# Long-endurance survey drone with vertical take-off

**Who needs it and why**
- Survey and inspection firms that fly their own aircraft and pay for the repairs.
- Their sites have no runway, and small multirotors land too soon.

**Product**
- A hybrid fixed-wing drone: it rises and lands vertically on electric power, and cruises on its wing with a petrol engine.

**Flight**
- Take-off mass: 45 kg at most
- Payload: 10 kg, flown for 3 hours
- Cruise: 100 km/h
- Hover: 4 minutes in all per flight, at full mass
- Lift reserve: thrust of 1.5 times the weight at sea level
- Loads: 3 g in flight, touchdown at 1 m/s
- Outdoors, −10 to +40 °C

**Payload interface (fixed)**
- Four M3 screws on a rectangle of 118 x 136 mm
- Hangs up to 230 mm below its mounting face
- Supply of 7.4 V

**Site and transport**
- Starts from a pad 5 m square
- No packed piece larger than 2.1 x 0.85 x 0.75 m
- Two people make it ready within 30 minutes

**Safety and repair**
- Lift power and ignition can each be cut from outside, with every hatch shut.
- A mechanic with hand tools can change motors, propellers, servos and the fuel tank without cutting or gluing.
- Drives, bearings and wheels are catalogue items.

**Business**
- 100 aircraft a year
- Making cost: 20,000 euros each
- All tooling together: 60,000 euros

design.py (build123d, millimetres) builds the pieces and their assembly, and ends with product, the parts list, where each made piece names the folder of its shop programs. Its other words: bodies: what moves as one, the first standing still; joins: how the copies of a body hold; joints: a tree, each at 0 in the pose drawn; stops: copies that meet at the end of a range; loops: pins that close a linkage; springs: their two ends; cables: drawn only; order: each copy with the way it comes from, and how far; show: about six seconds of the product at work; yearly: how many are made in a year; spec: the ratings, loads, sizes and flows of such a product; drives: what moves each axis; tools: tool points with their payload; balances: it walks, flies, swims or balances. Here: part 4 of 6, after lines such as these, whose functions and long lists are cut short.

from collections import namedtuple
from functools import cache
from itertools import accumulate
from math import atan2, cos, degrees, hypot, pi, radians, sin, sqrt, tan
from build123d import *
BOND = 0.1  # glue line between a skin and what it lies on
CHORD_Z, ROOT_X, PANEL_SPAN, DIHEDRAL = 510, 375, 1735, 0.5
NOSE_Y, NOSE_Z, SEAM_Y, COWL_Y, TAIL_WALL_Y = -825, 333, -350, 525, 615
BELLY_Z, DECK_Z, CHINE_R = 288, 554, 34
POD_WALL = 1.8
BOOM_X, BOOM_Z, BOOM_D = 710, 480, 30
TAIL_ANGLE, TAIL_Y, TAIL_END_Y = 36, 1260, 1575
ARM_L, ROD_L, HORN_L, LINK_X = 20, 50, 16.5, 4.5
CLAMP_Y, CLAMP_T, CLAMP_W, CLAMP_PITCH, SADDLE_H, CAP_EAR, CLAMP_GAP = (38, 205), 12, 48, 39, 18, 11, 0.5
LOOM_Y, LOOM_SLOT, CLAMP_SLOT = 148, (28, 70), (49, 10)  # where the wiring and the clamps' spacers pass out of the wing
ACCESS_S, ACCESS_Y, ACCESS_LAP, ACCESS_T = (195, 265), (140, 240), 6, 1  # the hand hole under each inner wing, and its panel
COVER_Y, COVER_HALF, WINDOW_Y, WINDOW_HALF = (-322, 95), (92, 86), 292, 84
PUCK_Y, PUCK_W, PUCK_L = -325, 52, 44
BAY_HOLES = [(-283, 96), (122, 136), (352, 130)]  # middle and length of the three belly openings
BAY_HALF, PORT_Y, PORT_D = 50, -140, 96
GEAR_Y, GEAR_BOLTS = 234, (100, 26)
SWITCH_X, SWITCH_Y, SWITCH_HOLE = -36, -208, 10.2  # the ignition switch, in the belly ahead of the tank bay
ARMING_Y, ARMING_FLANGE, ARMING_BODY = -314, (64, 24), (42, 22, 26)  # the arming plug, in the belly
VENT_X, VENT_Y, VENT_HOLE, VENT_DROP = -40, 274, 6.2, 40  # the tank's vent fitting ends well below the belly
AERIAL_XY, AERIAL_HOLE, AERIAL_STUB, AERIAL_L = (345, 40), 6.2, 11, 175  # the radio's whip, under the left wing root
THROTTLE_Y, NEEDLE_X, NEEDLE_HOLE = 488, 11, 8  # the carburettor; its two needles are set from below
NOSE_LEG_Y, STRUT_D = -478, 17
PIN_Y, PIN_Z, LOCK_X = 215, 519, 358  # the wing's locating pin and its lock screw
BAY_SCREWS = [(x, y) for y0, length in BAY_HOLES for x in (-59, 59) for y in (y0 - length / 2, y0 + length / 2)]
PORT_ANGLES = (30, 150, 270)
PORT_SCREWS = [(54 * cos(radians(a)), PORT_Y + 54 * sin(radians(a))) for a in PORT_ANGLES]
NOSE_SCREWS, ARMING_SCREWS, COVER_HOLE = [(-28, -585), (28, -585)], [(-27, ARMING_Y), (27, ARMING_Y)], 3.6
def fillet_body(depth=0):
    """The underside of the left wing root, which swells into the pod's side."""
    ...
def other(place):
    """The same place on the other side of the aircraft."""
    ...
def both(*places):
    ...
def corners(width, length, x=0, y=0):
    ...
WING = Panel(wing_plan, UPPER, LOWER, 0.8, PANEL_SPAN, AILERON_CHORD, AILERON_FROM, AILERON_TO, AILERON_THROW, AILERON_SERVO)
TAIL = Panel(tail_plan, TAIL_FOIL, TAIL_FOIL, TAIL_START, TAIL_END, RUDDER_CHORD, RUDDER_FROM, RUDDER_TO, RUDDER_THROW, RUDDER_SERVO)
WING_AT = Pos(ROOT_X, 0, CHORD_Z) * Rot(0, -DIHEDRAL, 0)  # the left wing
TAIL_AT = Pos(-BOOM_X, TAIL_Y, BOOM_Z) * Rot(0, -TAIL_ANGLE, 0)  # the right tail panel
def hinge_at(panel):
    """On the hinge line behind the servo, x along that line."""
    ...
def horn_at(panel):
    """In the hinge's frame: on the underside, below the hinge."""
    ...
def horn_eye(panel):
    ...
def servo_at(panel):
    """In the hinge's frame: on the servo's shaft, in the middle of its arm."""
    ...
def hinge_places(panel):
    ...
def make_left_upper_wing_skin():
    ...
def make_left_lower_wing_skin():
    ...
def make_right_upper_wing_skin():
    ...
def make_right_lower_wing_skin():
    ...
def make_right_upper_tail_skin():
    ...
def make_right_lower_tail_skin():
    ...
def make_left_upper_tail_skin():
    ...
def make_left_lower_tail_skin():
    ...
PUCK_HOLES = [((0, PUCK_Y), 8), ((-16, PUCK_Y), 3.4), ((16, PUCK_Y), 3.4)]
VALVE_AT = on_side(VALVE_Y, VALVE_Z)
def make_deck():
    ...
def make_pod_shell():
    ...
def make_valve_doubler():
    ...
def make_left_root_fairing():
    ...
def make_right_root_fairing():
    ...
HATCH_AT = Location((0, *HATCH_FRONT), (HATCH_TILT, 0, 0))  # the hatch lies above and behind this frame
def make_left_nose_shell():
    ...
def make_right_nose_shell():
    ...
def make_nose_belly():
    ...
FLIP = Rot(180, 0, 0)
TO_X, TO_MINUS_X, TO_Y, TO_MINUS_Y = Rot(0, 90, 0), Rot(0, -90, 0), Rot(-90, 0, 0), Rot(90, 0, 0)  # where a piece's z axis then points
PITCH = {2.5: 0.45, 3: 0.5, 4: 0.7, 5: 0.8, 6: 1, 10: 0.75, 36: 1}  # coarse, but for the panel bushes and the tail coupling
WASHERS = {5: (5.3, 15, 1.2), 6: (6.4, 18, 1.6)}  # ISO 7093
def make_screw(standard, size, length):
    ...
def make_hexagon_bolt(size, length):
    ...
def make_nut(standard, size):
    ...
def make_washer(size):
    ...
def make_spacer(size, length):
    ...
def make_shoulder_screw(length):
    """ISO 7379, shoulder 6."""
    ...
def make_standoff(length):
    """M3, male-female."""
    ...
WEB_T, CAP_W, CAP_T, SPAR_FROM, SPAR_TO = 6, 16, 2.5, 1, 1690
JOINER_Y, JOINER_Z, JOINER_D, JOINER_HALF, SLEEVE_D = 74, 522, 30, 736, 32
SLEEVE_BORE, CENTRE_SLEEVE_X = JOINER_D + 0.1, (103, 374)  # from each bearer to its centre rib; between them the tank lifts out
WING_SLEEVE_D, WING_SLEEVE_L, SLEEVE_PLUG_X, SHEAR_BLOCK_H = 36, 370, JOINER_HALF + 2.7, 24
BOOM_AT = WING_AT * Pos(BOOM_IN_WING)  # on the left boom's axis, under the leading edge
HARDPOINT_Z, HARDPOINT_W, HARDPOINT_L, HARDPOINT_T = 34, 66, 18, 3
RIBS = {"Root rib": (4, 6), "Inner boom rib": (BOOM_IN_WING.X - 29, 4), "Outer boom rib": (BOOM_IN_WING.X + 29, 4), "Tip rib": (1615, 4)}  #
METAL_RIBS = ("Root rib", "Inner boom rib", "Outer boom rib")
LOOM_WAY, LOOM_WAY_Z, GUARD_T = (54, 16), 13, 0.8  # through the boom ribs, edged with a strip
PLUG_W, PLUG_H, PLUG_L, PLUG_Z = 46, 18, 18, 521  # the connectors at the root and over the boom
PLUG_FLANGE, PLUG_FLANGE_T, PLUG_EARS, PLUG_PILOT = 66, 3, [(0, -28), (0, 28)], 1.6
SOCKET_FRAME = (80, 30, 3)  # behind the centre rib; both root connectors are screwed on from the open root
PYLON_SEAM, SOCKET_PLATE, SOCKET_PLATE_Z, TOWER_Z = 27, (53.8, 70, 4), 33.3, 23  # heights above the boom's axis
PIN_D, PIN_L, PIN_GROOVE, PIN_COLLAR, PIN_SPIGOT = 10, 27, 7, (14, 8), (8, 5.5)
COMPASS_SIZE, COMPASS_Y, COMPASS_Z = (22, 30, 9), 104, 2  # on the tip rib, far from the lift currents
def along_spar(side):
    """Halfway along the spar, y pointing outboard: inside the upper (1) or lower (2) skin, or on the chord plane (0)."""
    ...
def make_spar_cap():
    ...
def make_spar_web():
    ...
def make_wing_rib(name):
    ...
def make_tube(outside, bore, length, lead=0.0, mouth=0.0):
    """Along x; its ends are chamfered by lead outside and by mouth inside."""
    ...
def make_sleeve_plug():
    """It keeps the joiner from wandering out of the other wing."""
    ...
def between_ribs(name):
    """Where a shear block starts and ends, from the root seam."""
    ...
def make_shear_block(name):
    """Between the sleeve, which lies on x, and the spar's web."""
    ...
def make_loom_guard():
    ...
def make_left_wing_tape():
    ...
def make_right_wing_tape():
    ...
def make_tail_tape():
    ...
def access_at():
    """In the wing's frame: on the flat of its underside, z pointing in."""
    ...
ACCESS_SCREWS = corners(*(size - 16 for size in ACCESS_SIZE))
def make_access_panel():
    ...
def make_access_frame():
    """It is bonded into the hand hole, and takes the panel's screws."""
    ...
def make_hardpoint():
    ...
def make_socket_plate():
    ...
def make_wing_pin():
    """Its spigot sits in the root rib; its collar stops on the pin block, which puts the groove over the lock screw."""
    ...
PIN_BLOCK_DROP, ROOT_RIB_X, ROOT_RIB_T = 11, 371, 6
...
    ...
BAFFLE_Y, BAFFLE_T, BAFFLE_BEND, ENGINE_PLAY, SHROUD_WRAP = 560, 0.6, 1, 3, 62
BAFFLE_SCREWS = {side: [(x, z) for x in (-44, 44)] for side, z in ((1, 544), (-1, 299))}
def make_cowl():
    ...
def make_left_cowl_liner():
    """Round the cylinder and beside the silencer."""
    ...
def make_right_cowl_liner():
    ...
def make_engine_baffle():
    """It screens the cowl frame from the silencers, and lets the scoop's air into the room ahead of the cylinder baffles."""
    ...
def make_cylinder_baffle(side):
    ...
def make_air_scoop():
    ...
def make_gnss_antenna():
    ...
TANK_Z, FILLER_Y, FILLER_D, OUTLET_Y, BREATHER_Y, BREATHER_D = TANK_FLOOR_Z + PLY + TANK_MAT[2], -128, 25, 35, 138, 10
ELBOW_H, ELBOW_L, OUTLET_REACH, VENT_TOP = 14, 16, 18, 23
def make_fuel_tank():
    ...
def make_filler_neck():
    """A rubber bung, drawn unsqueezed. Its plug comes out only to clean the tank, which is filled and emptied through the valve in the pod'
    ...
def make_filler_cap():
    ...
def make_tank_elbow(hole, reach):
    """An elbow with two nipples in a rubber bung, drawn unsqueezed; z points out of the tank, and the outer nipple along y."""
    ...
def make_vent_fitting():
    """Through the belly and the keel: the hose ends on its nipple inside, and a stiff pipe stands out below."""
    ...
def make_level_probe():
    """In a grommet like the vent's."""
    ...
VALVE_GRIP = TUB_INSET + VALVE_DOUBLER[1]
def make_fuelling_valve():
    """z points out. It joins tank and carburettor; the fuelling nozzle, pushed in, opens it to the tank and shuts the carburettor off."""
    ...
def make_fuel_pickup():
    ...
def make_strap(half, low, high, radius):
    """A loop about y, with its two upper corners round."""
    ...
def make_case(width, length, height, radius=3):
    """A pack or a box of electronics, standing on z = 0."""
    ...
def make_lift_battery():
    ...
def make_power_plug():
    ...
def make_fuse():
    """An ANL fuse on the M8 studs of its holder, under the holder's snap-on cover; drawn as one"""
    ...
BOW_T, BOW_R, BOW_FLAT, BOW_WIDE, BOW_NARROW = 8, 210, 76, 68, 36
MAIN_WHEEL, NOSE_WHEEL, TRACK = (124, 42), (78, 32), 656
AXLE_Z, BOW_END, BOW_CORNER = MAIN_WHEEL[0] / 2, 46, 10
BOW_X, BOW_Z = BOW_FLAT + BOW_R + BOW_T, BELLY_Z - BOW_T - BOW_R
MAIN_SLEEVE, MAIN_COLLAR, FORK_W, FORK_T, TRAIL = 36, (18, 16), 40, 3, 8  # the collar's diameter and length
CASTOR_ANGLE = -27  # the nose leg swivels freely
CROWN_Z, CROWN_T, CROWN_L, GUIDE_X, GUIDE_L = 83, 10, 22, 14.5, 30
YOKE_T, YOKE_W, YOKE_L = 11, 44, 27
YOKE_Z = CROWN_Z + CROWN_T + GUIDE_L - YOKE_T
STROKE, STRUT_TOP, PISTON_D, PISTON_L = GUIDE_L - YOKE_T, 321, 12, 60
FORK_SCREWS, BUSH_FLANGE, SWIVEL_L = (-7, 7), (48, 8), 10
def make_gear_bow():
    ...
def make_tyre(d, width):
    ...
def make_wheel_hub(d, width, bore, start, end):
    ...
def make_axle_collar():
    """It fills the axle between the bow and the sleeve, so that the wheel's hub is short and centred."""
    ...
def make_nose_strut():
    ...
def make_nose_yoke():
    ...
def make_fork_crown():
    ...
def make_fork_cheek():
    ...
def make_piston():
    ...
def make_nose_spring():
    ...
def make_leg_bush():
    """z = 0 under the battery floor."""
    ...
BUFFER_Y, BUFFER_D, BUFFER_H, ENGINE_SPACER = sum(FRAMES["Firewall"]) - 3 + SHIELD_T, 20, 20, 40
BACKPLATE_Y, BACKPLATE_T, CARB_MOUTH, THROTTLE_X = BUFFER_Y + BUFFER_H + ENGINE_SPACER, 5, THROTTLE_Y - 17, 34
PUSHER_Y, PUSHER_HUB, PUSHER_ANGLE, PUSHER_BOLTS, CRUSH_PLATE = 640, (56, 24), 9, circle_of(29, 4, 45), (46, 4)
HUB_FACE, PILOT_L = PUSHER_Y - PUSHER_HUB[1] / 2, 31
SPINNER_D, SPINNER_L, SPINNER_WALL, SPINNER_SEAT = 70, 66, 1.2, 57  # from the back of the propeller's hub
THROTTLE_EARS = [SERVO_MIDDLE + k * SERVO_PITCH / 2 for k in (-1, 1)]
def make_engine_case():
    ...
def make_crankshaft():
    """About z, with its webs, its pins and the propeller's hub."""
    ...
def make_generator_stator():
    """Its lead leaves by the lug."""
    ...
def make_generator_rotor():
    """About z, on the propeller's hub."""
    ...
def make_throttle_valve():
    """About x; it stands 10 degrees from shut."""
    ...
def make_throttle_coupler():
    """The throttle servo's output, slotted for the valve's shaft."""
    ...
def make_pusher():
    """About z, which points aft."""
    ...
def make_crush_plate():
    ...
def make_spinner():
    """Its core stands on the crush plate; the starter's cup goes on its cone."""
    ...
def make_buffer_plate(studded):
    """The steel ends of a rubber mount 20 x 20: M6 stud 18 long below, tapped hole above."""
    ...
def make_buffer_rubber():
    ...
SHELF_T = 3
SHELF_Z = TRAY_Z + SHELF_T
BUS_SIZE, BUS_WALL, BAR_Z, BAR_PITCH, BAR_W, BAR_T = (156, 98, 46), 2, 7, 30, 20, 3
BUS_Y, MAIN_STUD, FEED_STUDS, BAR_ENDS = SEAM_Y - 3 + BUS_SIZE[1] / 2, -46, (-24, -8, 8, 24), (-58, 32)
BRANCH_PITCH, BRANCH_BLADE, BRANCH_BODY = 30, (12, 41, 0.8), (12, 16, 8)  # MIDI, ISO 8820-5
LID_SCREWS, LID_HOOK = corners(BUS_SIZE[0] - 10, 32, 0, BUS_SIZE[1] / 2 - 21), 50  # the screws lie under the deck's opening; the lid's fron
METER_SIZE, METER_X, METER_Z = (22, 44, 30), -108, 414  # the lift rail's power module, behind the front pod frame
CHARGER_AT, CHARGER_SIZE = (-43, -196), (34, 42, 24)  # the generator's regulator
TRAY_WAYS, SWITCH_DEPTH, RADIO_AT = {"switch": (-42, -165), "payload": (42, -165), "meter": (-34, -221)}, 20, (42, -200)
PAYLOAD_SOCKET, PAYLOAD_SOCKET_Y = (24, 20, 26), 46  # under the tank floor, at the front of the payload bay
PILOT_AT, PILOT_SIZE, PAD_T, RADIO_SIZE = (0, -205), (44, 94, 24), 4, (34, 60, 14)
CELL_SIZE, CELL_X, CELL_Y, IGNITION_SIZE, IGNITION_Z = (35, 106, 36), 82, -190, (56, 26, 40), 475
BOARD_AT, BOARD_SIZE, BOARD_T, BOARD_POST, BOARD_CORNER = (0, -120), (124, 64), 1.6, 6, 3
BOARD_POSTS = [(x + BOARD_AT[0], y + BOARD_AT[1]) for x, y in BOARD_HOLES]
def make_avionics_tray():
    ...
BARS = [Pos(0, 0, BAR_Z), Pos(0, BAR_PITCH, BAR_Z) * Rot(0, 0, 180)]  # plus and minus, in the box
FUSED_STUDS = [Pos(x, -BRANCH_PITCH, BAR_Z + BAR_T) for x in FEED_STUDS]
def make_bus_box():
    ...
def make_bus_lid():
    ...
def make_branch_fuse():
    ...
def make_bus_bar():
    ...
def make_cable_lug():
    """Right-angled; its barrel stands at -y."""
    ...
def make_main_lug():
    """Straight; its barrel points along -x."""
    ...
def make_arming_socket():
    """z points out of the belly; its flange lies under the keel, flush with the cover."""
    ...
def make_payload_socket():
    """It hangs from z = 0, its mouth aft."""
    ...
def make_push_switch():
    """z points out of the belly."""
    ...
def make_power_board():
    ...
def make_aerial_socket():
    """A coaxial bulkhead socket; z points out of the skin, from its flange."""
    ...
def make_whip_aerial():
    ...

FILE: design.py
# ---------------------------------------------------------------- places
def on_surfaces(places):
    """In the hinge frames of the left and right aileron and the right and left ruddervator."""
    return [p for panel, at in ((WING, WING_AT), (TAIL, TAIL_AT)) for hand in (Location, other) for p in (hand(at * hinge_at(panel) * q) for q in places(panel))]


def on_wings(*places):
    return both(*(WING_AT * p for p in places))


def on_tails(*places):
    return both(*(TAIL_AT * p for p in places))


def on_booms(*places):
    return [Pos(x, 0, BOOM_Z) * p for x in (BOOM_X, -BOOM_X) for p in places]


def on_rotors(*places, rotors=ROTORS):
    return [Pos(r.x, r.y, BOOM_Z) * p for r in rotors for p in places]


def on_hubs(*places, rotors=ROTORS):
    return [Pos(r.x, r.y, BOOM_Z + MOTOR_Z) * Rot(0, 0, r.angle) * p for r in rotors for p in places]


def spots(points, z, turn=Location()):
    return [Pos(x, y, z) * turn for x, y in points]


def rib_at(name):
    return on_wings(Pos(RIBS[name][0], 0, 0) * Rot(0, DIHEDRAL if name == "Root rib" else 0, 0))


def frame_at(name):
    return Pos(0, FRAMES[name][0], 0)


def shear_blocks(name):
    """The right one lies upside down."""
    left = Pos(ROOT_X + sum(between_ribs(name)) / 2, JOINER_Y, JOINER_Z)
    return [left, other(left) * Rot(0, 180, 0)]


def eyes(panel):
    """The two ends of the pushrod, in the planes of arm and horn."""
    return [servo_at(panel) * Pos(0, 0, -ARM_L), Pos(horn_eye(panel))]


def under_root(x, y):
    """On the left root fairing, z pointing out."""
    point, normal = min(fillet_body().find_intersection_points(Axis((x, y, 0), (0, 0, 1))), key=lambda hit: hit[0].Z)
    return Location(Plane(point, z_dir=normal))


def on_bearers(face, stations):
    """On the outer (1) or inner (-1) face of both bearers, x pointing away from it."""
    return [Pos(k * (BEARER_X + face * BEARER_T / 2), y, CLIP_Z) * ARMS[k * face < 0] for k in (1, -1) for y in stations]


def cushions(name):
    return [frame_at(name) * arm * Pos(TANK_SIZE[0] / 2 + CUSHION_T, 0, CUSHION_Z[0]) for arm in ARMS]


def firewall_ways(d):
    return [Pos(x, BUFFER_Y, z) * TO_MINUS_Y for x, z, size in FIREWALL_WAYS.values() if size == d]


ORIGIN = Location()
FRONT, REAR = ROTORS[:2], ROTORS[2:]
HINGES, SERVOS = on_surfaces(lambda p: [ORIGIN]), on_surfaces(lambda p: [servo_at(p)])
HINGE_POINTS = on_surfaces(lambda p: [Pos(x, 0, 0) for x in hinge_places(p)])
WING_CLAMPS = on_booms(*(Pos(0, y, 0) for y in CLAMP_Y))  # level, so that the dowels set the rotors upright
CLAMPS = WING_CLAMPS + on_rotors(*(Pos(0, y, 0) for y in MOUNT_CLAMPS))
ARMS = [Rot(0, 0, a) for a in (0, 180)]
WINGLET_AT = WING_AT * Pos(PANEL_SPAN + BOND, 0, 0) * WINGLET_LAID.inverse()
PIN_AT = Pos(ROOT_X + 1, PIN_Y, PIN_Z)
ENGINE_AT, LEG_AT = Pos(0, 0, ENGINE_Z), Pos(0, NOSE_LEG_Y, 0) * Rot(0, 0, CASTOR_ANGLE)
CRANK_AT = ENGINE_AT * Rot(0, 90 - PUSHER_ANGLE, 0) * TO_Y
BUFFERS = [Pos(x, BUFFER_Y, ENGINE_Z + z) * TO_Y for x, z in ENGINE_BOLTS]
THROTTLE_AT = Location(Plane((THROTTLE_X, THROTTLE_Y, ENGINE_Z), x_dir=(0, -1, 0), z_dir=(-1, 0, 0)))
MAIN_AXLES = both(Pos(BOW_X, GEAR_Y, AXLE_Z) * TO_X)
NOSE_AXLE = LEG_AT * Pos(0, TRAIL, NOSE_WHEEL[0] / 2) * TO_X
WHEEL_OUT = TRACK / 2 - BOW_X
LATCHES = [*HATCH_LATCHES, *(Pos(x, LATCH_Y[1], PANEL_Z + PANEL_T) * Rot(0, 0, 180) for x in (LATCH_X, -LATCH_X))]
TANK_AT, FILLER_AT = Pos(0, TANK_Y, TANK_Z), Pos(0, TANK_Y + FILLER_Y, TANK_Z + TANK_SIZE[2])
OUTLET_AT, PICKUP_AT = TANK_AT * Pos(0, OUTLET_Y, TANK_SIZE[2]), TANK_AT * Pos(0, OUTLET_Y + 52, TANK_WALL + 6) * TO_MINUS_Y
VENT_AT, AERIAL_AT = Pos(VENT_X, VENT_Y, BELLY_Z), under_root(*AERIAL_XY)
PITOT_AT, COVER_Z = Pos(0, NOSE_Y, NOSE_Z) * TO_MINUS_Y, BELLY_Z - BELLY_COVER_T
CONTROLLERS = on_rotors(Pos(0, ESC_Y, CUP_FLOOR), rotors=FRONT) + on_rotors(Pos(0, ESC_Y, SADDLE_H - POST_L), rotors=REAR)
BUS_AT = Pos(0, BUS_Y, SHELF_Z)
MAIN_STUDS = [BUS_AT * bar * Pos(MAIN_STUD, 0, 0) for bar in BARS]
PLUS_STUDS, MINUS_STUDS = ([BUS_AT * Pos(x, y, BAR_Z) for x in FEED_STUDS] for y in (0, BAR_PITCH))
OUTPUT_STUDS, BLADE_T = [BUS_AT * p for p in FUSED_STUDS], BRANCH_BLADE[2]
STUDS = PLUS_STUDS + MINUS_STUDS + OUTPUT_STUDS
LUGS = [p * Pos(0, 0, BLADE_T) for p in OUTPUT_STUDS] + [p * Pos(0, 0, BAR_T) for p in MINUS_STUDS]
TERMINAL_NUTS = [p * Pos(0, 0, BAR_T + BLADE_T) for p in PLUS_STUDS] + [p * Pos(0, 0, 1) for p in LUGS]
PACK_PLUGS = spots([(k * PACK_X, PACK_Y + POLE_Y) for k in (-1, 1)], PACK_Z + PACK_SIZE[2])
FUSE_AT, ARMING_AT = Pos(FUSE_X, FUSE_Y, FLOOR_Z + PLY), Pos(0, ARMING_Y, COVER_Z) * FLIP
METER_AT = Pos(METER_X, SEAM_Y + PLY + METER_SIZE[1] / 2, METER_Z)
SWITCH_AT = Pos(SWITCH_X, SWITCH_Y, BELLY_Z) * FLIP
BREATHER_AT, PROBE_AT = (TANK_AT * Pos(x, BREATHER_Y, TANK_SIZE[2]) for x in (VENT_X, -VENT_X))
ROOT_BACK = 1  # how far the flange of each root connector lies behind their seam
ROOT_SEAM_X = ROOT_X + 1 - PLUG_FLANGE_T - ROOT_BACK
ROOT_SEAM = Pos(ROOT_SEAM_X, LOOM_Y, PLUG_Z)
ROOT_SOCKETS, ROOT_PLUGS = both(ROOT_SEAM * TO_X), both(ROOT_SEAM * TO_MINUS_X)
PYLON_SOCKETS, PYLON_PLUGS = both(BOOM_AT * Pos(0, LOOM_Y, PYLON_SEAM) * FLIP), both(BOOM_AT * Pos(0, LOOM_Y, PYLON_SEAM))
PYLON_SOCKET_BACK, PYLON_PLUG_BACK = SOCKET_PLATE_Z - PYLON_SEAM - PLUG_FLANGE_T, PYLON_SEAM - TOWER_Z - PLUG_FLANGE_T
COLLARS = on_booms(Pos(0, TAIL_Y + SOCKET_FROM - RING_L - COLLAR_LIP, 0) * TO_Y)
ACCESS_AT, TAIL_SIDES = access_at() * Pos(0, 0, -BOND), (TAIL_AT, other(TAIL_AT) * Rot(0, 180, 0))  # what is symmetric lies upside down on the left
DOWEL_CLAMPS = range(1, len(CLAMPS), 2)  # the rear one of each pair
COVER_SCREWS = NOSE_SCREWS + BAY_SCREWS + PORT_SCREWS + ARMING_SCREWS
NUT_PLATES = [*spots(NOSE_SCREWS, NOSE_KEEL_Z + PLY), *spots(BAY_SCREWS, KEEL_TOP), *(p * Rot(0, 0, a) for p, a in zip(spots(PORT_SCREWS, KEEL_TOP), PORT_ANGLES)),
              *spots(ARMING_SCREWS, KEEL_TOP),
              *(Pos(x, COWL_Y - FRAMES["Cowl frame"][1], z) * TO_MINUS_Y for x, z in COWL_SCREWS)]

if __name__ == "__main__":
    assembly = Compound(children=[
        ORIGIN * make_pod_shell(),  # Pod shell-1
        ORIGIN * make_left_root_fairing(),  # Left root fairing-1
        ORIGIN * make_right_root_fairing(),  # Right root fairing-1
        VALVE_AT * Pos(0, 0, -VALVE_GRIP) * make_valve_doubler(),  # Valve doubler-1
        ORIGIN * make_deck(),  # Deck-1
        ORIGIN * make_nose_belly(),  # Nose belly-1
        ORIGIN * make_left_nose_shell(),  # Left nose shell-1
        ORIGIN * make_right_nose_shell(),  # Right nose shell-1
        ORIGIN * make_nose_tip(),  # Nose tip-1
        PITOT_AT * make_pitot_tube(),  # Pitot tube-1
        *[PITOT_AT * p * make_screw("TAPPING", 2.2, 9.5) for p in spots(PITOT_SCREWS, PITOT_FLANGE[1])],  # Pitot screw
        PITOT_AT * Pos(0, 0, PITOT_L) * make_pitot_cap(),  # Pitot cap-1
        frame_at("Front nose frame") * make_frame("Front nose frame"),  # Front nose frame-1
        frame_at("Rear nose frame") * make_frame("Rear nose frame"),  # Rear nose frame-1
        frame_at("Joint frame") * make_frame("Joint frame"),  # Joint frame-1
        frame_at("Front pod frame") * make_frame("Front pod frame"),  # Front pod frame-1
        frame_at("Front tank frame") * make_frame("Front tank frame"),  # Front tank frame-1
        frame_at("Tank cradle") * make_frame("Tank cradle"),  # Tank cradle-1
        frame_at("Gear frame") * make_frame("Gear frame"),  # Gear frame-1
        frame_at("Rear tank frame") * make_frame("Rear tank frame"),  # Rear tank frame-1
        frame_at("Firewall") * make_frame("Firewall"),  # Firewall-1
        frame_at("Cowl frame") * make_frame("Cowl frame"),  # Cowl frame-1
        Pos(0, BUFFER_Y, 0) * make_heat_shield(),  # Heat shield-1
        *[p * make_grommet(5, *GROMMET[5], FIREWALL_T, GROMMET_SQUEEZE) for p in firewall_ways(5)],  # Grommet
        *[p * make_grommet(3, *GROMMET[3], FIREWALL_T, GROMMET_SQUEEZE) for p in firewall_ways(3)],  # Signal grommet
        *[p * make_grommet(HOSE_D, *GROMMET[HOSE_D], FIREWALL_T, GROMMET_SQUEEZE) for p in firewall_ways(HOSE_D)],  # Hose grommet
        Pos(0, 0, KEEL_Z) * make_keel(),  # Keel-1
        Pos(0, 0, NOSE_KEEL_Z) * make_nose_keel(),  # Nose keel-1
        *[p * make_nut_plate() for p in NUT_PLATES],  # Nut plate
        Pos(0, 0, FLOOR_Z) * make_battery_floor(),  # Battery floor-1
        Pos(0, FLOOR_Y[1], FLOOR_Z) * make_floor_cleat(),  # Floor cleat-1
        Pos(0, KEEL_Y[1], KEEL_TOP + CLEAT_W) * make_floor_cleat(),  # Floor cleat-2
        Pos(0, COWL_Y + BOND + SHIELD_T, 0) * make_engine_baffle(),  # Engine baffle-1
        Pos(0, 0, TANK_FLOOR_Z) * make_tank_floor(),  # Tank floor-1
        *[p * make_bearer() for p in both(Pos(BEARER_X, 0, 0))],  # Bearer
        *[p * make_loom_clip(True) for p in on_bearers(1, FEED_CLIP_Y)],  # Feeder clip
        *[p * make_loom_clip(False) for p in on_bearers(-1, LEAD_CLIP_Y)],  # Lead clip
        *[p * make_centre_rib() for p in both(Pos(ROOT_RIB_X, 0, CHORD_Z))],  # Centre rib
        *[p * make_tube(SLEEVE_D, SLEEVE_BORE, CENTRE_SLEEVE_X[1] - CENTRE_SLEEVE_X[0], mouth=0.4) for p in both(Pos(sum(CENTRE_SLEEVE_X) / 2, JOINER_Y, JOINER_Z))],  # Centre sleeve
        Pos(0, JOINER_Y, JOINER_Z) * make_tube(JOINER_D, 24, 2 * JOINER_HALF, lead=1.5),  # Wing joiner-1
        *[p * make_pin_block() for p in both(Pos(LOCK_X, PIN_Y, PIN_Z))],  # Pin block
        *[p * make_screw("ISO4026", 4, 8) for p in both(Pos(LOCK_X, PIN_Y, PIN_Z - PIN_GROOVE / 2 - 8) * FLIP)],  # Wing lock screw, nylon patch
        *[p * Pos(0, 0, -ROOT_BACK - PLUG_FLANGE_T - SOCKET_FRAME[2]) * make_socket_frame() for p in ROOT_SOCKETS],  # Socket frame
        *[p * make_loom_connector(False, ROOT_BACK, True) for p in ROOT_SOCKETS],  # Root socket
        *[p * q * make_screw("ISO10642", 3, 8) for p in ROOT_SOCKETS for q in spots(PLUG_EARS, -ROOT_BACK)],  # Root socket screw, thread lock
        Pos(0, 0, LEDGE_Z) * make_deck_ledge(),  # Deck ledge-1
        Pos(0, 0, PANEL_Z) * make_rear_deck_panel(),  # Rear deck panel-1
        *[p * make_nut_plate(2.5) for p in spots(PANEL_SCREWS, LEDGE_Z - NUT_PLATE_T)],  # Panel nut plate
        *[p * make_screw("ISO10642", 2.5, 10) for p in spots(PANEL_SCREWS, PANEL_Z + PANEL_T)],  # Panel screw, nylon patch
        Pos(0, 0, PANEL_Z) * make_centre_cover(),  # Centre cover-1
        Pos(0, COVER_Y[1] - 5, PANEL_Z - PANEL_T) * make_cover_tongue(),  # Cover tongue-1
        *[p * make_cover_rib() for p in both(Pos(COVER_RIB_X, COVER_RIB_Y, PANEL_Z))],  # Cover rib
        ORIGIN * make_air_scoop(),  # Air scoop-1
        Pos(0, PUCK_Y, DECK_Z + 0.1) * make_gnss_antenna(),  # GNSS antenna-1
        *[Pos(x, y, LEDGE_Z) * FLIP * make_screw("ISO7380", 3, 10) for (x, y), _ in PUCK_HOLES[1:]],  # Antenna screw, nylon patch
        AERIAL_AT * make_aerial_socket(),  # Aerial socket-1
        AERIAL_AT * Pos(0, 0, -POD_WALL - BOND / 2) * FLIP * make_nut("ISO10511", 6),  # Aerial nut-1
        AERIAL_AT * Pos(0, 0, 1.5) * make_whip_aerial(),  # Whip aerial-1
        HATCH_AT * make_hatch(),  # Hatch-1
        TONGUE_AT * make_hatch_tongue(),  # Hatch tongue-1
        *[p * make_screw("TAPPING", 2.2, 9.5) for p in TONGUE_SCREWS],  # Tongue screw
        LATCHES[0] * make_left_latch_pad(),  # Left latch pad-1
        LATCHES[1] * make_right_latch_pad(),  # Right latch pad-1
        *[p * make_cover_latch_pad() for p in LATCHES[2:]],  # Cover latch pad
        *[p * make_latch_case() for p in LATCHES],  # Latch case
        *[p * make_latch_bolt() for p in LATCHES],  # Latch bolt
        *[p * q * make_screw("TAPPING", 2.2, 9.5) for p in LATCHES for q in spots(LATCH_SCREWS, LATCH_PLATE[2])],  # Latch screw
        Pos(0, 0, COVER_Z) * make_front_belly_cover(),  # Front belly cover-1
        Pos(0, BAY_HOLES[1][0], COVER_Z) * make_belly_cover(1),  # Payload cover-1
        Pos(0, BAY_HOLES[2][0], COVER_Z) * make_belly_cover(2),  # Rear belly cover-1
        Pos(0, PORT_Y, COVER_Z) * make_port_cover(),  # Port cover-1
        *[p * make_screw("ISO7380", 3, 12) for p in spots(COVER_SCREWS, COVER_Z, FLIP)],  # Belly screw, nylon patch
        ORIGIN * make_cowl(),  # Cowl-1
        ORIGIN * make_left_cowl_liner(),  # Left cowl liner-1
        ORIGIN * make_right_cowl_liner(),  # Right cowl liner-1
        ORIGIN * make_cylinder_baffle(1),  # Upper cylinder baffle-1
        ORIGIN * make_cylinder_baffle(-1),  # Lower cylinder baffle-1
        *[Pos(x, BAFFLE_Y, z) * TO_MINUS_Y * make_screw("TAPPING", 2.2, 6.5) for screws in BAFFLE_SCREWS.values() for x, z in screws],  # Baffle screw
        *[Pos(x, COWL_Y + BOND + 4, z) * TO_Y * make_screw("ISO7380", 3, 16) for x, z in COWL_SCREWS],  # Cowl screw, nylon patch

        TANK_AT * make_fuel_tank(),  # Fuel tank-1
        FILLER_AT * make_filler_neck(),  # Filler neck-1
        FILLER_AT * make_filler_cap(),  # Filler cap-1
        OUTLET_AT * make_tank_elbow(FILLER_D, OUTLET_REACH),  # Tank outlet-1
        BREATHER_AT * make_tank_elbow(BREATHER_D, 7),  # Tank vent-1
        VENT_AT * make_vent_fitting(),  # Vent fitting-1
        Pos(VENT_X, VENT_Y, KEEL_TOP) * make_nut("ISO4035", 6),  # Vent nut, thread lock-1
        PROBE_AT * make_level_probe(),  # Fuel level probe-1
        VALVE_AT * make_fuelling_valve(),  # Fuelling valve-1
        VALVE_AT * make_nut("ISO4035", 10),  # Fuelling valve nut-1
        PICKUP_AT * make_fuel_pickup(),  # Fuel pickup-1
        *[Pos(0, TANK_Y + k * (TANK_SIZE[1] + TANK_PAD[1]) / 2, TANK_PAD_Z) * make_case(*TANK_PAD, 0.5) for k in (-1, 1)],  # Tank pad
        *[p * make_case(*TANK_MAT, 0.5) for p in both(Pos(TANK_MAT_X, TANK_Y, TANK_FLOOR_Z + PLY))],  # Tank mat
        *[p * make_tank_cushion("Tank cradle") for p in cushions("Tank cradle")],  # Front tank cushion
        *[p * make_tank_cushion("Gear frame") for p in cushions("Gear frame")],  # Rear tank cushion
        *[Pos(0, y, TANK_Z) * make_strap(TANK_SIZE[0] / 2, TANK_FLOOR_Z - TANK_Z, TANK_SIZE[2], TANK_R) for y in TANK_STRAPS],  # Tank strap
        Pos(0, PACK_Y, FLOOR_Z + PLY) * make_battery_mat(),  # Battery mat-1

        *[p * make_lift_battery() for p in both(Pos(PACK_X, PACK_Y, PACK_Z))],  # Lift battery
        *[p * make_power_plug() for p in PACK_PLUGS],  # Battery plug
        *[Pos(0, y, PACK_Z) * make_strap(PACK_X + PACK_SIZE[0] / 2, FLOOR_Z - PACK_Z, PACK_SIZE[2], 3) for y in PACK_STRAPS],  # Battery strap
        Pos(0, 0, TRAY_Z) * make_avionics_tray(),  # Avionics tray-1
        BUS_AT * make_bus_box(),  # Bus box-1
        *[BUS_AT * p * make_bus_bar() for p in BARS],  # Bus bar
        *[p * FLIP * make_hexagon_bolt(5, 12) for p in STUDS],  # Terminal screw
        *[p * Pos(0, BRANCH_PITCH / 2, 0) * make_branch_fuse() for p in OUTPUT_STUDS],  # Branch fuse
        *[p * make_cable_lug() for p in LUGS],  # Cable lug
        *[p * make_nut("ISO10511", 5) for p in TERMINAL_NUTS],  # Terminal nut
        *[p * FLIP * make_hexagon_bolt(8, 20) for p in MAIN_STUDS],  # Main terminal screw
        *[p * Pos(0, 0, BAR_T) * make_main_lug() for p in MAIN_STUDS],  # Main cable lug
        *[p * Pos(0, 0, BAR_T + 2) * make_nut("ISO10511", 8) for p in MAIN_STUDS],  # Main terminal nut
        BUS_AT * Pos(0, 0, BUS_SIZE[2]) * make_bus_lid(),  # Bus lid-1
        *[BUS_AT * p * make_screw("TAPPING", 2.2, 9.5) for p in spots(LID_SCREWS, BUS_SIZE[2] + BUS_WALL)],  # Bus lid screw
        FUSE_AT * make_fuse(),  # Main fuse-1
        *[FUSE_AT * p * make_screw("ISO10642", 4, 10) for p in spots(FUSE_SCREWS, -PLY, FLIP)],  # Fuse holder screw, thread lock
        METER_AT * make_case(*METER_SIZE),  # Power module-1
        ARMING_AT * make_arming_socket(),  # Arming socket-1
        ARMING_AT * make_power_plug(),  # Arming plug-1
        Pos(0, PAYLOAD_SOCKET_Y, TANK_FLOOR_Z) * make_payload_socket(),  # Payload socket-1
        SWITCH_AT * make_push_switch(),  # Ignition switch-1
        SWITCH_AT * Pos(0, 0, BELLY_Z - KEEL_TOP) * FLIP * make_nut("ISO4035", 10),  # Switch nut-1
        Pos(*PILOT_AT, SHELF_Z) * make_case(PILOT_SIZE[0], PILOT_SIZE[1] - 10, PAD_T, 0.5),  # Damping pad-1
        Pos(*PILOT_AT, SHELF_Z + PAD_T) * make_case(*PILOT_SIZE),  # Autopilot-1
        Pos(*RADIO_AT, SHELF_Z) * make_case(*RADIO_SIZE),  # Data radio-1
        Pos(*CHARGER_AT, SHELF_Z) * make_case(*CHARGER_SIZE),  # Generator regulator-1
        *[p * make_case(*CELL_SIZE) for p in both(Pos(CELL_X, CELL_Y, SHELF_Z))],  # Avionics battery
        *[p * make_strap(CELL_SIZE[0] / 2 + 0.5, -SHELF_T, CELL_SIZE[2], 3) for p in both(Pos(CELL_X, CELL_Y, SHELF_Z))],  # Avionics strap
        *[p * make_standoff(BOARD_POST) for p in spots(BOARD_POSTS, SHELF_Z)],  # Board standoff
        *[p * make_nut("ISO4032", 3) for p in spots(BOARD_POSTS, TRAY_Z, FLIP)],  # Board nut, thread lock
        Pos(*BOARD_AT, SHELF_Z + BOARD_POST) * make_power_board(),  # Power board-1
        *[p * make_screw("ISO7380", 3, 6) for p in spots(BOARD_POSTS, SHELF_Z + BOARD_POST + BOARD_T)],  # Board screw, thread lock

        *[p * make_buffer_plate(True) for p in BUFFERS],  # Rubber mount stud
        *[p * make_buffer_rubber() for p in BUFFERS],  # Rubber mount
        *[p * make_buffer_plate(False) for p in BUFFERS],  # Rubber mount plate
        *[p * Pos(0, 0, -6 - SHIELD_T) * FLIP * make_washer(6) for p in BUFFERS],  # Mount washer
        *[p * Pos(0, 0, -7.6 - SHIELD_T) * FLIP * make_nut("ISO10511", 6) for p in BUFFERS],  # Mount nut
        *[p * Pos(0, 0, BUFFER_H) * make_spacer(6, ENGINE_SPACER) for p in BUFFERS],  # Engine spacer
        *[p * Pos(0, 0, BUFFER_H + ENGINE_SPACER + BACKPLATE_T) * make_screw("ISO4762", 6, 50) for p in BUFFERS],  # Engine screw, thread lock
        ENGINE_AT * make_engine_case(),  # Engine-1
        CRANK_AT * make_crankshaft(),  # Crankshaft-1
        ENGINE_AT * make_generator_stator(),  # Generator stator-1
        CRANK_AT * make_generator_rotor(),  # Generator rotor-1
        ENGINE_AT * Pos(0, THROTTLE_Y, 0) * make_throttle_valve(),  # Throttle valve-1
        THROTTLE_AT * make_servo_case(False),  # Throttle servo-1
        THROTTLE_AT * make_throttle_coupler(),  # Throttle servo output-1
        *[THROTTLE_AT * Pos(0, y, SERVO_EAR_Z) * FLIP * make_screw("ISO4762", 2.5, 6) for y in THROTTLE_EARS],  # Throttle servo screw, thread lock
        Pos(0, FRAMES["Firewall"][0] - 3 - IGNITION_SIZE[1] / 2, IGNITION_Z) * make_case(*IGNITION_SIZE),  # Ignition unit-1
        CRANK_AT * Pos(0, 0, PUSHER_Y) * make_pusher(),  # Pusher propeller-1
        CRANK_AT * Pos(0, 0, HUB_FACE + PUSHER_HUB[1]) * make_crush_plate(),  # Crush plate-1
        *[CRANK_AT * p * make_screw("ISO4762", 5, 40) for p in spots(PUSHER_BOLTS, HUB_FACE + PUSHER_HUB[1] + CRUSH_PLATE[1])],  # Propeller bolt, nylon patch
        CRANK_AT * Pos(0, 0, HUB_FACE + PUSHER_HUB[1]) * make_spinner(),  # Spinner-1
        CRANK_AT * Pos(0, 0, HUB_FACE + PUSHER_HUB[1] + SPINNER_SEAT) * make_screw("ISO4762", 5, 60),  # Spinner bolt, nylon patch-1

        Pos(0, GEAR_Y, KEEL_TOP) * make_gear_plate(),  # Gear plate-1
        Pos(0, GEAR_Y, 0) * make_gear_bow(),  # Gear bow-1
        *[p * make_screw("ISO7380", 6, 20) for p in spots(corners(*GEAR_BOLTS, 0, GEAR_Y), BELLY_Z - BOW_T, FLIP)],  # Gear screw, nylon patch
        *[p * make_axle_collar() for p in MAIN_AXLES],  # Main axle collar
        *[p * Pos(0, 0, MAIN_COLLAR[1]) * make_spacer(6, MAIN_SLEEVE) for p in MAIN_AXLES],  # Main axle sleeve
        *[p * Pos(0, 0, WHEEL_OUT) * make_wheel_hub(*MAIN_WHEEL, 12.2, 0.3 - MAIN_SLEEVE / 2, MAIN_SLEEVE / 2 - 0.3) for p in MAIN_AXLES],  # Main wheel hub
        *[p * Pos(0, 0, WHEEL_OUT) * make_tyre(*MAIN_WHEEL) for p in MAIN_AXLES],  # Main tyre
        *[p * Pos(0, 0, MAIN_COLLAR[1] + MAIN_SLEEVE) * make_washer(6) for p in MAIN_AXLES],  # Axle washer
        *[p * Pos(0, 0, MAIN_COLLAR[1] + MAIN_SLEEVE + 1.6) * make_screw("ISO4762", 6, 70) for p in MAIN_AXLES],  # Main axle bolt
        *[p * Pos(0, 0, -BOW_T) * FLIP * make_nut("ISO10511", 6) for p in MAIN_AXLES],  # Main axle nut
        Pos(0, NOSE_LEG_Y, FLOOR_Z) * make_leg_bush(),  # Leg bush-1
        *[p * make_screw("ISO10642", 4, 12) for p in spots(LEG_SCREWS, FLOOR_Z + PLY)],  # Leg bush screw
        LEG_AT * Pos(0, 0, STRUT_TOP) * make_shoulder_screw(SWIVEL_L),  # Swivel screw, thread lock-1
        LEG_AT * Pos(0, 0, YOKE_Z) * make_nose_strut(),  # Nose strut-1
        LEG_AT * Pos(0, 0, YOKE_Z) * make_nose_yoke(),  # Nose yoke-1
        *[LEG_AT * Pos(0, 0, YOKE_Z + YOKE_T / 2) * way * Pos(0, 0, STRUT_D / 2 + 6) * make_screw("ISO4026", 4, 6) for way in (TO_Y, TO_MINUS_Y)],  # Yoke screw, thread lock
        LEG_AT * Pos(0, 0, CROWN_Z + PISTON_L) * make_nose_spring(),  # Nose spring-1
        LEG_AT * Pos(0, 0, CROWN_Z) * make_piston(),  # Nose piston-1
        LEG_AT * Pos(0, 0, CROWN_Z) * make_fork_crown(),  # Fork crown-1
        *[LEG_AT * Pos(x, 0, CROWN_Z + CROWN_T) * make_shoulder_screw(GUIDE_L) for x in (GUIDE_X, -GUIDE_X)],  # Guide screw, thread lock
        *[LEG_AT * p * make_fork_cheek() for p in both(Pos((FORK_W + FORK_T) / 2, 0, 0))],  # Fork cheek
        *[LEG_AT * p * make_screw("ISO4762", 3, 8) for p in both(*(Pos(FORK_W / 2 + FORK_T, y, CROWN_Z + CROWN_T / 2) * TO_X for y in FORK_SCREWS))],  # Fork screw, thread lock
        NOSE_AXLE * Pos(0, 0, -FORK_W / 2) * make_spacer(5, FORK_W),  # Nose axle sleeve-1
        NOSE_AXLE * make_wheel_hub(*NOSE_WHEEL, 10.2, 0.3 - FORK_W / 2, FORK_W / 2 - 0.3),  # Nose wheel hub-1
        NOSE_AXLE * make_tyre(*NOSE_WHEEL),  # Nose tyre-1
        NOSE_AXLE * Pos(0, 0, FORK_W / 2 + FORK_T) * make_screw("ISO4762", 5, 55),  # Nose axle bolt-1
        NOSE_AXLE * Pos(0, 0, -FORK_W / 2 - FORK_T) * FLIP * make_nut("ISO10511", 5),  # Nose axle nut-1

        WING_AT * make_left_upper_wing_skin(),  # Left upper wing skin-1
        WING_AT * make_left_lower_wing_skin(),  # Left lower wing skin-1
        other(WING_AT) * make_right_upper_wing_skin(),  # Right upper wing skin-1
        other(WING_AT) * make_right_lower_wing_skin(),  # Right lower wing skin-1
        WINGLET_AT * make_left_winglet(),  # Left winglet-1
        other(WINGLET_AT) * make_right_winglet(),  # Right winglet-1
        *[p * make_spar_cap() for p in on_wings(along_spar(2) * Pos(0, 0, CAP_T / 2), along_spar(1) * Pos(0, 0, -CAP_T / 2))],  # Spar cap
        *[p * make_spar_web() for p in on_wings(along_spar(0))],  # Spar web
        *[p * make_wing_rib("Root rib") for p in rib_at("Root rib")],  # Root rib
        *[p * make_wing_rib("Inner boom rib") for p in rib_at("Inner boom rib")],  # Inner boom rib
        *[p * make_wing_rib("Outer boom rib") for p in rib_at("Outer boom rib")],  # Outer boom rib
        *[p * make_wing_rib("Tip rib") for p in rib_at("Tip rib")],  # Tip rib
        *[p * make_rear_spar(WING) for p in on_wings(hinge_at(WING) * Pos(sum(flap_ends(WING)) / 2, 0, 0))],  # Wing rear spar
        WING_AT * make_left_wing_tape(),  # Left wing tape-1
        other(WING_AT) * make_right_wing_tape(),  # Right wing tape-1
        WING_AT * make_core("Left inner nose core"),  # Left inner nose core-1
        WING_AT * make_core("Left inner rear core"),  # Left inner rear core-1
        WING_AT * make_core("Left outer nose core"),  # Left outer nose core-1
        WING_AT * make_core("Left outer rear core"),  # Left outer rear core-1
        other(WING_AT) * make_core("Right inner nose core"),  # Right inner nose core-1
        other(WING_AT) * make_core("Right inner rear core"),  # Right inner rear core-1
        other(WING_AT) * make_core("Right outer nose core"),  # Right outer nose core-1
        other(WING_AT) * make_core("Right outer rear core"),  # Right outer rear core-1
        *[p * make_access_frame() for p in on_wings(ACCESS_AT)],  # Access frame
        *[p * make_access_panel() for p in on_wings(ACCESS_AT * Pos(0, 0, -ACCESS_T / 2))],  # Access panel
        *[p * make_screw("TAPPING", 2.2, 6.5) for p in on_wings(*(ACCESS_AT * q for q in spots(ACCESS_SCREWS, -ACCESS_T, FLIP)))],  # Access screw
        *[p * make_tube(WING_SLEEVE_D, SLEEVE_BORE, WING_SLEEVE_L, mouth=1) for p in both(Pos(ROOT_X + 1 + WING_SLEEVE_L / 2, JOINER_Y, JOINER_Z))],  # Wing sleeve
        *[p * make_sleeve_plug() for p in both(Pos(SLEEVE_PLUG_X, JOINER_Y, JOINER_Z))],  # Sleeve plug
        *[p * make_shear_block("Root shear block") for p in shear_blocks("Root shear block")],  # Root shear block
        *[p * make_shear_block("Boom shear block") for p in shear_blocks("Boom shear block")],  # Boom shear block
        *[p * make_loom_guard() for p in on_wings(*(Pos(RIBS[name][0], LOOM_Y, LOOM_WAY_Z) for name in METAL_RIBS[1:]))],  # Loom guard
        *[p * make_case(*COMPASS_SIZE, 1) for p in on_wings(Pos(RIBS["Tip rib"][0] - (RIBS["Tip rib"][1] + COMPASS_SIZE[0]) / 2, COMPASS_Y, COMPASS_Z))],  # Compass
        *[p * make_wing_pin() for p in both(PIN_AT * TO_MINUS_X)],  # Wing pin
        *[p * make_washer(5) for p in both(PIN_AT * Pos(ROOT_RIB_T, 0, 0) * TO_X)],  # Wing pin washer
        *[p * make_screw("ISO7380", 5, 12) for p in both(PIN_AT * Pos(ROOT_RIB_T + WASHERS[5][2], 0, 0) * TO_X)],  # Wing pin screw, thread lock
        *[p * make_loom_connector(True, ROOT_BACK, True) for p in ROOT_PLUGS],  # Root plug
        *[p * q * make_screw("ISO10642", 3, 8) for p in ROOT_PLUGS for q in spots(PLUG_EARS, -ROOT_BACK)],  # Root plug screw, thread lock
        *[p * Pos(0, 0, HARDPOINT_Z) * make_hardpoint() for p in WING_CLAMPS],  # Hardpoint
        *[p * q * make_spacer(4, HARDPOINT_Z - SADDLE_H) for p in WING_CLAMPS for q in spots(CLAMP_HOLES, SADDLE_H)],  # Hardpoint spacer
        *[p * q * make_screw("ISO4762", 4, 25) for p in WING_CLAMPS for q in spots(CLAMP_HOLES, HARDPOINT_Z + HARDPOINT_T)],  # Hardpoint screw, thread lock
        *[p * make_socket_plate() for p in both(BOOM_AT * Pos(0, LOOM_Y, SOCKET_PLATE_Z))],  # Socket plate
        *[p * make_loom_connector(False, PYLON_SOCKET_BACK) for p in PYLON_SOCKETS],  # Pylon socket
        *[p * q * make_screw("TAPPING", 2.2, 9.5) for p in PYLON_SOCKETS for q in spots(PLUG_EARS, -PYLON_SOCKET_BACK)],  # Pylon socket screw

        TAIL_AT * make_right_upper_tail_skin(),  # Right upper tail skin-1
        TAIL_AT * make_right_lower_tail_skin(),  # Right lower tail skin-1
        other(TAIL_AT) * make_left_upper_tail_skin(),  # Left upper tail skin-1
        other(TAIL_AT) * make_left_lower_tail_skin(),  # Left lower tail skin-1
        TAIL_AT * make_right_tail_foot(),  # Right tail foot-1
        other(TAIL_AT) * make_left_tail_foot(),  # Left tail foot-1
        APEX_AT * make_tail_apex(),  # Tail apex-1
        *[p * make_tube(TAIL_SPAR_D, 8, TAIL_SPAR_L) for p in on_tails(Pos(tail_spar_at((TAIL_SPAR_FROM + TAIL_SPAR_TO) / 2)) * Rot(0, 0, degrees(TAIL_SWEEP)))],  # Tail spar
        *[p * make_tail_rib("Lower tail rib") for p in on_tails(Pos(TAIL_RIBS["Lower tail rib"], 0, 0))],  # Lower tail rib
        *[p * make_tail_rib("Middle tail rib") for p in on_tails(Pos(TAIL_RIBS["Middle tail rib"], 0, 0))],  # Middle tail rib
        *[p * make_tail_rib("Upper tail rib") for p in on_tails(Pos(TAIL_RIBS["Upper tail rib"], 0, 0))],  # Upper tail rib
        *[p * make_rear_spar(TAIL) for p in on_tails(hinge_at(TAIL) * Pos(sum(flap_ends(TAIL)) / 2, 0, 0))],  # Tail rear spar
        *[p * make_tail_tape() for p in TAIL_SIDES],  # Tail tape
        *[p * make_core("Foot tail core") for p in TAIL_SIDES],  # Foot tail core
        *[p * make_core("Lower tail core") for p in TAIL_SIDES],  # Lower tail core
        *[p * make_core("Middle tail core") for p in TAIL_SIDES],  # Middle tail core
        *[p * make_core("Upper tail core") for p in TAIL_SIDES],  # Upper tail core
        *[p * make_tail_socket() for p in both(Pos(-BOOM_X, TAIL_Y, BOOM_Z) * TO_Y)],  # Tail socket
        *[p * make_tail_connector(True) for p in both(Pos(-BOOM_X, BOOM_END, BOOM_Z) * TO_MINUS_Y)],  # Tail plug

        HINGES[0] * make_left_aileron(),  # Left aileron-1
        HINGES[1] * make_right_aileron(),  # Right aileron-1
        HINGES[2] * make_right_ruddervator(),  # Right ruddervator-1
        HINGES[3] * make_left_ruddervator(),  # Left ruddervator-1
        *[p * make_hinge_half(False) for p in HINGE_POINTS],  # Hinge tongue
        *[p * make_hinge_half(True) for p in HINGE_POINTS],  # Hinge fork
        *[p * make_left_servo_frame() for p in SERVOS[::2]],  # Left servo frame
        *[p * make_right_servo_frame() for p in SERVOS[1::2]],  # Right servo frame
        *[p * make_servo_case(True) for p in on_surfaces(lambda p: [servo_at(p) * TO_X])],  # Servo
        *[p * make_screw("TAPPING", 2.2, 6.5) for p in on_surfaces(lambda p: [servo_at(p) * q for q in spots(LUG_SCREWS, -SERVO_EAR_T / 2, FLIP)])],  # Servo screw
        *[p * make_servo_arm() for p in on_surfaces(lambda p: [servo_at(p) * TO_Y * TO_X])],  # Servo arm
        *[p * make_servo_cover() for p in on_surfaces(lambda p: [servo_at(p) * Location(Plane((0, 0, FRAME_FLOOR - COVER_T / 2), x_dir=(0, 0, 1), z_dir=(0, 1, 0)))])],  # Servo cover
        *[p * make_screw("TAPPING", 2.2, 6.5) for p in on_surfaces(lambda p: [servo_at(p) * q for q in spots(FRAME_SCREWS, FRAME_FLOOR - COVER_T, FLIP)])],  # Servo cover screw
        *[p * make_control_horn() for p in on_surfaces(lambda p: [horn_at(p)])],  # Control horn
        *[p * make_screw("TAPPING", 2.2, 9.5) for p in on_surfaces(lambda p: [horn_at(p) * q for q in spots(HORN_SCREWS, -HORN_BASE, FLIP)])],  # Horn screw
        *[p * make_pushrod() for p in on_surfaces(lambda p: [eyes(p)[0] * Pos(LINK_X, 0, 0)])],  # Pushrod
        *[p * make_link_ball() for p in on_surfaces(lambda p: [q * Pos(LINK_X, 0, 0) * TO_X for q in eyes(p)])],  # Link ball
        *[p * make_screw("ISO4762", 3, 16) for p in on_surfaces(lambda p: [q * Pos(LINK_X + 3, 0, 0) * TO_X for q in eyes(p)])],  # Link screw
        *[p * make_nut("ISO10511", 3) for p in on_surfaces(lambda p: [q * Pos(-1.5, 0, 0) * TO_MINUS_X for q in eyes(p)])],  # Link nut

        *[p * make_boom() for p in on_booms(ORIGIN)],  # Boom
        *[p * make_pylon() for p in both(BOOM_AT)],  # Pylon
        *[p * make_boom_doubler() for p in on_booms(ORIGIN)],  # Boom doubler
        *[p * make_boom_liner() for p in on_booms(ORIGIN)],  # Boom liner
        *[p * make_boom_bush() for p in on_booms(Pos(0, BOOM_FRONT, 0) * TO_Y)],  # Boom bush
        *[p * make_slot_guard() for p in on_booms(Pos(0, ESC_SLOT_Y, 0))],  # Slot guard
        *[p * make_loom_connector(True, PYLON_PLUG_BACK) for p in PYLON_PLUGS],  # Pylon plug
        *[p * q * make_screw("TAPPING", 2.2, 9.5) for p in PYLON_PLUGS for q in spots(PLUG_EARS, -PYLON_PLUG_BACK)],  # Pylon plug screw
        *[p * make_tail_collar() for p in COLLARS],  # Tail collar
        *[p * Pos(0, RING_D / 2 + COLLAR_SCREW_L, COLLAR_HOLE_Z) * TO_Y * make_screw("ISO4026", 3, COLLAR_SCREW_L) for p in COLLARS],  # Collar lock screw, nylon patch
        *[p * make_boom_ring() for p in on_booms(Pos(0, TAIL_Y + SOCKET_FROM - RING_L, 0) * TO_Y)],  # Boom ring
        *[p * make_tail_connector(False) for p in on_booms(Pos(0, BOOM_END, 0) * TO_Y)],  # Boom connector
        *[p * make_clamp_saddle() for p in CLAMPS],  # Clamp saddle
        *[CLAMPS[k] * Pos(0, 0, SADDLE_H - DOWEL_L) * make_dowel() for k in DOWEL_CLAMPS],  # Saddle dowel
        *[p * make_clamp_cap() for p in CLAMPS],  # Clamp cap
        *[p * q * make_screw("ISO4762", 4, 20) for p in WING_CLAMPS for q in spots(CLAMP_HOLES, -CLAMP_GAP - CAP_EAR, FLIP)],  # Boom clamp screw, nylon patch
        *[p * q * make_screw("ISO4762", 4, 20) for p in CLAMPS[len(WING_CLAMPS):] for q in spots(CLAMP_HOLES, -CLAMP_GAP - CAP_EAR, FLIP)],  # Clamp screw, thread lock
        *[p * make_motor_plate() for p in on_rotors(Pos(0, 0, SADDLE_H))],  # Motor plate
        *[p * make_grommet(*PHASE_GROMMET, MOUNT_T) for p in on_rotors(Pos(*PHASE_WAY, SADDLE_H))],  # Phase grommet
        *[p * make_screw("ISO10642", 4, 10) for p in on_rotors(*spots(MOUNT_SCREWS, MOTOR_Z))],  # Saddle screw, thread lock
        *[p * make_screw("ISO4762", 4, 10) for p in on_rotors(*spots(MOTOR_SCREWS, SADDLE_H, FLIP))],  # Motor screw, thread lock
        *[p * make_motor_base() for p in on_rotors(Pos(0, 0, MOTOR_Z))],  # Lift motor base
        *[p * make_motor_stator() for p in on_rotors(Pos(0, 0, MOTOR_Z))],  # Lift motor stator
        *[p * make_bearing_ring(True) for p in on_rotors(*(Pos(0, 0, MOTOR_Z + z) for z in BEARING_Z))],  # Bearing outer ring
        *[p * make_bearing_ring(False) for p in on_rotors(*(Pos(0, 0, MOTOR_Z + z) for z in BEARING_Z))],  # Bearing inner ring
        *[p * make_motor_bell() for p in on_hubs(ORIGIN)],  # Lift motor rotor
        *[p * make_circlip() for p in on_hubs(Pos(0, 0, BEARING_Z[0] - 1.05))],  # Circlip
        *[p * make_hub_plate() for p in on_hubs(Pos(0, 0, BELL_TOP), Pos(0, 0, BELL_TOP + HUB_T + BLADE_ROOT_T))],  # Hub plate
        *[p * make_spacer(3, BLADE_ROOT_T) for p in on_hubs(*spots(HUB_SCREWS, BELL_TOP + HUB_T))],  # Hub spacer

        *[p * make_screw("ISO4762", 3, 25) for p in on_hubs(*spots(HUB_SCREWS, BELL_TOP + 2 * HUB_T + BLADE_ROOT_T))],  # Hub screw, thread lock
        *[p * make_blade(1) for p in on_hubs(*(a * Pos(0, 0, BELL_TOP + HUB_T + BLADE_ROOT_T / 2) for a in ARMS), rotors=ROTORS[1:3])],  # Propeller blade CCW
        *[p * make_blade(-1) for p in on_hubs(*(a * Pos(0, 0, BELL_TOP + HUB_T + BLADE_ROOT_T / 2) for a in ARMS), rotors=ROTORS[::3])],  # Propeller blade CW
        *[p * make_screw("ISO7380", 5, 25) for p in on_hubs(*(a * Pos(BLADE_PIVOT, 0, BELL_TOP) * FLIP for a in ARMS))],  # Hub bolt
        *[p * make_nut("ISO10511", 5) for p in on_hubs(*(a * Pos(BLADE_PIVOT, 0, BELL_TOP + 2 * HUB_T + BLADE_ROOT_T) for a in ARMS))],  # Hub nut
        *[p * make_motor_cup() for p in on_rotors(ORIGIN, rotors=FRONT)],  # Motor cup
        *[p * make_standoff(CUP_POST_L) for p in on_rotors(*spots(MOUNT_POSTS, SADDLE_H, FLIP), rotors=FRONT)],  # Cup post
        *[p * make_cup_floor() for p in on_rotors(Pos(0, 0, CUP_FLOOR - TRAY_T), rotors=FRONT)],  # Cup floor
        *[p * make_screw("ISO7380", 3, 6) for p in on_rotors(*spots(MOUNT_POSTS, CUP_FLOOR - TRAY_T, FLIP), rotors=FRONT)],  # Cup screw, thread lock
        *[p * make_standoff(POST_L) for p in on_rotors(*spots(MOUNT_POSTS, SADDLE_H, FLIP), rotors=REAR)],  # Tray post
        *[p * make_controller_tray() for p in on_rotors(Pos(0, 0, SADDLE_H - POST_L - TRAY_T), rotors=REAR)],  # Controller tray
        *[p * make_screw("ISO7380", 3, 6) for p in on_rotors(*spots(MOUNT_POSTS, SADDLE_H - POST_L - TRAY_T, FLIP), rotors=REAR)],  # Tray screw, thread lock
        *[p * make_speed_controller() for p in CONTROLLERS],  # Speed controller
        *[p * q * make_screw("ISO7380", 3, 6) for p in CONTROLLERS for q in spots(ESC_SCREWS, -TRAY_T, FLIP)],  # Controller screw, thread lock
    ])


# ---------------------------------------------------------------- the product
def xyz(v):
    return [round(c, 3) for c in (v.position if isinstance(v, Location) else Vector(v))]


def heading(place, way):
    return [round(c, 6) for c in ((place * Pos(way)).position - place.position).normalized()]


def copies(name, count, k=0):
    """The k-th set of so many copies."""
    return [f"{name}-{k * count + i + 1}" for i in range(count)]


def made(material, finish, *names, **words):
    return {n: {"folder": n.lower().replace(" ", "_"), "material": material, "finish": finish, **words} for n in names}


def bought(what, material, finish, grams, **words):
    return {"bought": what, "material": material, "finish": finish, "grams": grams, **words}


def thread(size, start, end, male=False):
    return {"male": male, "d": size, "pitch": PITCH[size], "from": xyz(start), "to": xyz(end)}


def tapped(size, points, z0, z1):
    return [thread(size, (x, y, z0), (x, y, z1)) for x, y in points]


def spacer(size, length, grams):
    return bought(f"aluminium round spacer M{size} x {length}, plain, outside {2 * size}", "aluminium", "plain aluminium", grams)


def standoff(length, grams):
    return bought(f"male-female hexagon standoff M3 x {length} + 6, 5.5 across flats", "aluminium", BLACK, grams,
                  threads=[thread(3, (0, 0, -0.75), (0, 0, -6), True), thread(3, (0, 0, length), (0, 0, length - 6))])


WHITE, BLACK, CLEAR, CARBON, ALLOY = "#e9e9eb paint", "#1b1b1d anodised aluminium", "#a9aaad anodised aluminium", "#1c1c1e plastic", "aluminium 7075-T6"
MOTOR = "brushless outrunner motor 9615, 140 rpm/V, 51.8 V, 120 A, 8 N m peak, sensorless"
ENGINE = "two-stroke petrol motor for aircraft, opposed twin engine, 70 cc, 4.8 kW at 7500 rpm, with carburettor, Hall sensor, silencers and 120 W generator"
SERVO, THROTTLE_SERVO = (f"digital servo 35.5 x 15 x 33 with {lugs}, 7.4 V, 2.5 N m, 3.4 A at stall, steel gears, position sensor, sealed" for lugs in ("four flat lugs", "two ears"))
MOUNT, LATCH = "rubber buffer mount 20 x 20 M6, 60 Shore A, stud 18 mm and tapped hole", "flush spring latch for hatches, bolt 4"
HINGE, LINK = "nylon hinge point 4.4 x 32", "M3 pushrod with two ball links, 50 between centres"
STRAP = "hook-and-loop strap 25 wide"
CONNECTOR = "blind-mate hybrid panel connector, 4 x 120 A and 12 x 5 A"
SCREWS = {"ISO4026 M4x8": ["Wing lock screw, nylon patch"], "ISO4026 M4x6": ["Yoke screw, thread lock"], "ISO7380 M3x10": ["Antenna screw, nylon patch"],
          "ISO7380 M3x6": ["Board screw, thread lock", "Tray screw, thread lock", "Controller screw, thread lock", "Cup screw, thread lock"],
          "ISO10642 M3x8": ["Root plug screw, thread lock", "Root socket screw, thread lock"], "ISO10642 M2.5x10": ["Panel screw, nylon patch"],
          f"ISO4026 M3x{COLLAR_SCREW_L}": ["Collar lock screw, nylon patch"], "ISO4035 M6": ["Vent nut, thread lock"],
          "ISO7380 M3x12": ["Belly screw, nylon patch"], "ISO7380 M3x16": ["Cowl screw, nylon patch"], "ISO4017 M5x12": ["Terminal screw"], "ISO4017 M8x20": ["Main terminal screw"],
          "ISO7380 M5x25": ["Hub bolt"], "ISO7380 M5x12": ["Wing pin screw, thread lock"], "ISO7380 M6x20": ["Gear screw, nylon patch"],
          "TAPPING 2.2x6.5": ["Servo screw", "Servo cover screw", "Access screw", "Baffle screw"], f"ISO2338 {DOWEL_D}x{DOWEL_L}": ["Saddle dowel"],
          "TAPPING 2.2x9.5": ["Tongue screw", "Latch screw", "Horn screw", "Bus lid screw", "Pitot screw", "Pylon socket screw", "Pylon plug screw"],
          "ISO10642 M4x10": ["Saddle screw, thread lock", "Fuse holder screw, thread lock"], "ISO10642 M4x12": ["Leg bush screw"], "ISO4762 M2.5x6": ["Throttle servo screw, thread lock"],
          "ISO4762 M3x8": ["Fork screw, thread lock"], "ISO4762 M3x16": ["Link screw"], "ISO4762 M3x25": ["Hub screw, thread lock"],
          "ISO4762 M4x10": ["Motor screw, thread lock"], "ISO4762 M4x20": ["Boom clamp screw, nylon patch", "Clamp screw, thread lock"], "ISO4762 M4x25": ["Hardpoint screw, thread lock"],
          "ISO4762 M5x40": ["Propeller bolt, nylon patch"], "ISO4762 M5x55": ["Nose axle bolt"], "ISO4762 M5x60": ["Spinner bolt, nylon patch"],
          "ISO4762 M6x50": ["Engine screw, thread lock"], "ISO4762 M6x70": ["Main axle bolt"], "ISO4032 M3": ["Board nut, thread lock"], "ISO10511 M3": ["Link nut"],
          "ISO10511 M5": ["Terminal nut", "Nose axle nut", "Hub nut"], "ISO10511 M6": ["Mount nut", "Main axle nut", "Aerial nut"], "ISO10511 M8": ["Main terminal nut"],
          "BEARING 6901": ["Bearing outer ring", "Bearing inner ring"], "ISO4035 M10x0.75": ["Switch nut", "Fuelling valve nut"]}
HANDS, SURFACES = ("Left", "Right"), ("Left aileron", "Right aileron", "Right ruddervator", "Left ruddervator")
PANELS = (WING, WING, TAIL, TAIL)
WING_CORES, TAIL_CORES = [[f"{hand} {bay} {part} core" for bay in ("inner", "outer") for part in ("nose", "rear")] for hand in HANDS], [f"{bay} tail core" for bay in TAIL_BAYS]

pieces = {
    **made("aluminium 5052-H32", WHITE, "Pod shell"),
    **made("foam", "#8fb4d0 plastic", *WING_CORES[0], *WING_CORES[1], *TAIL_CORES),
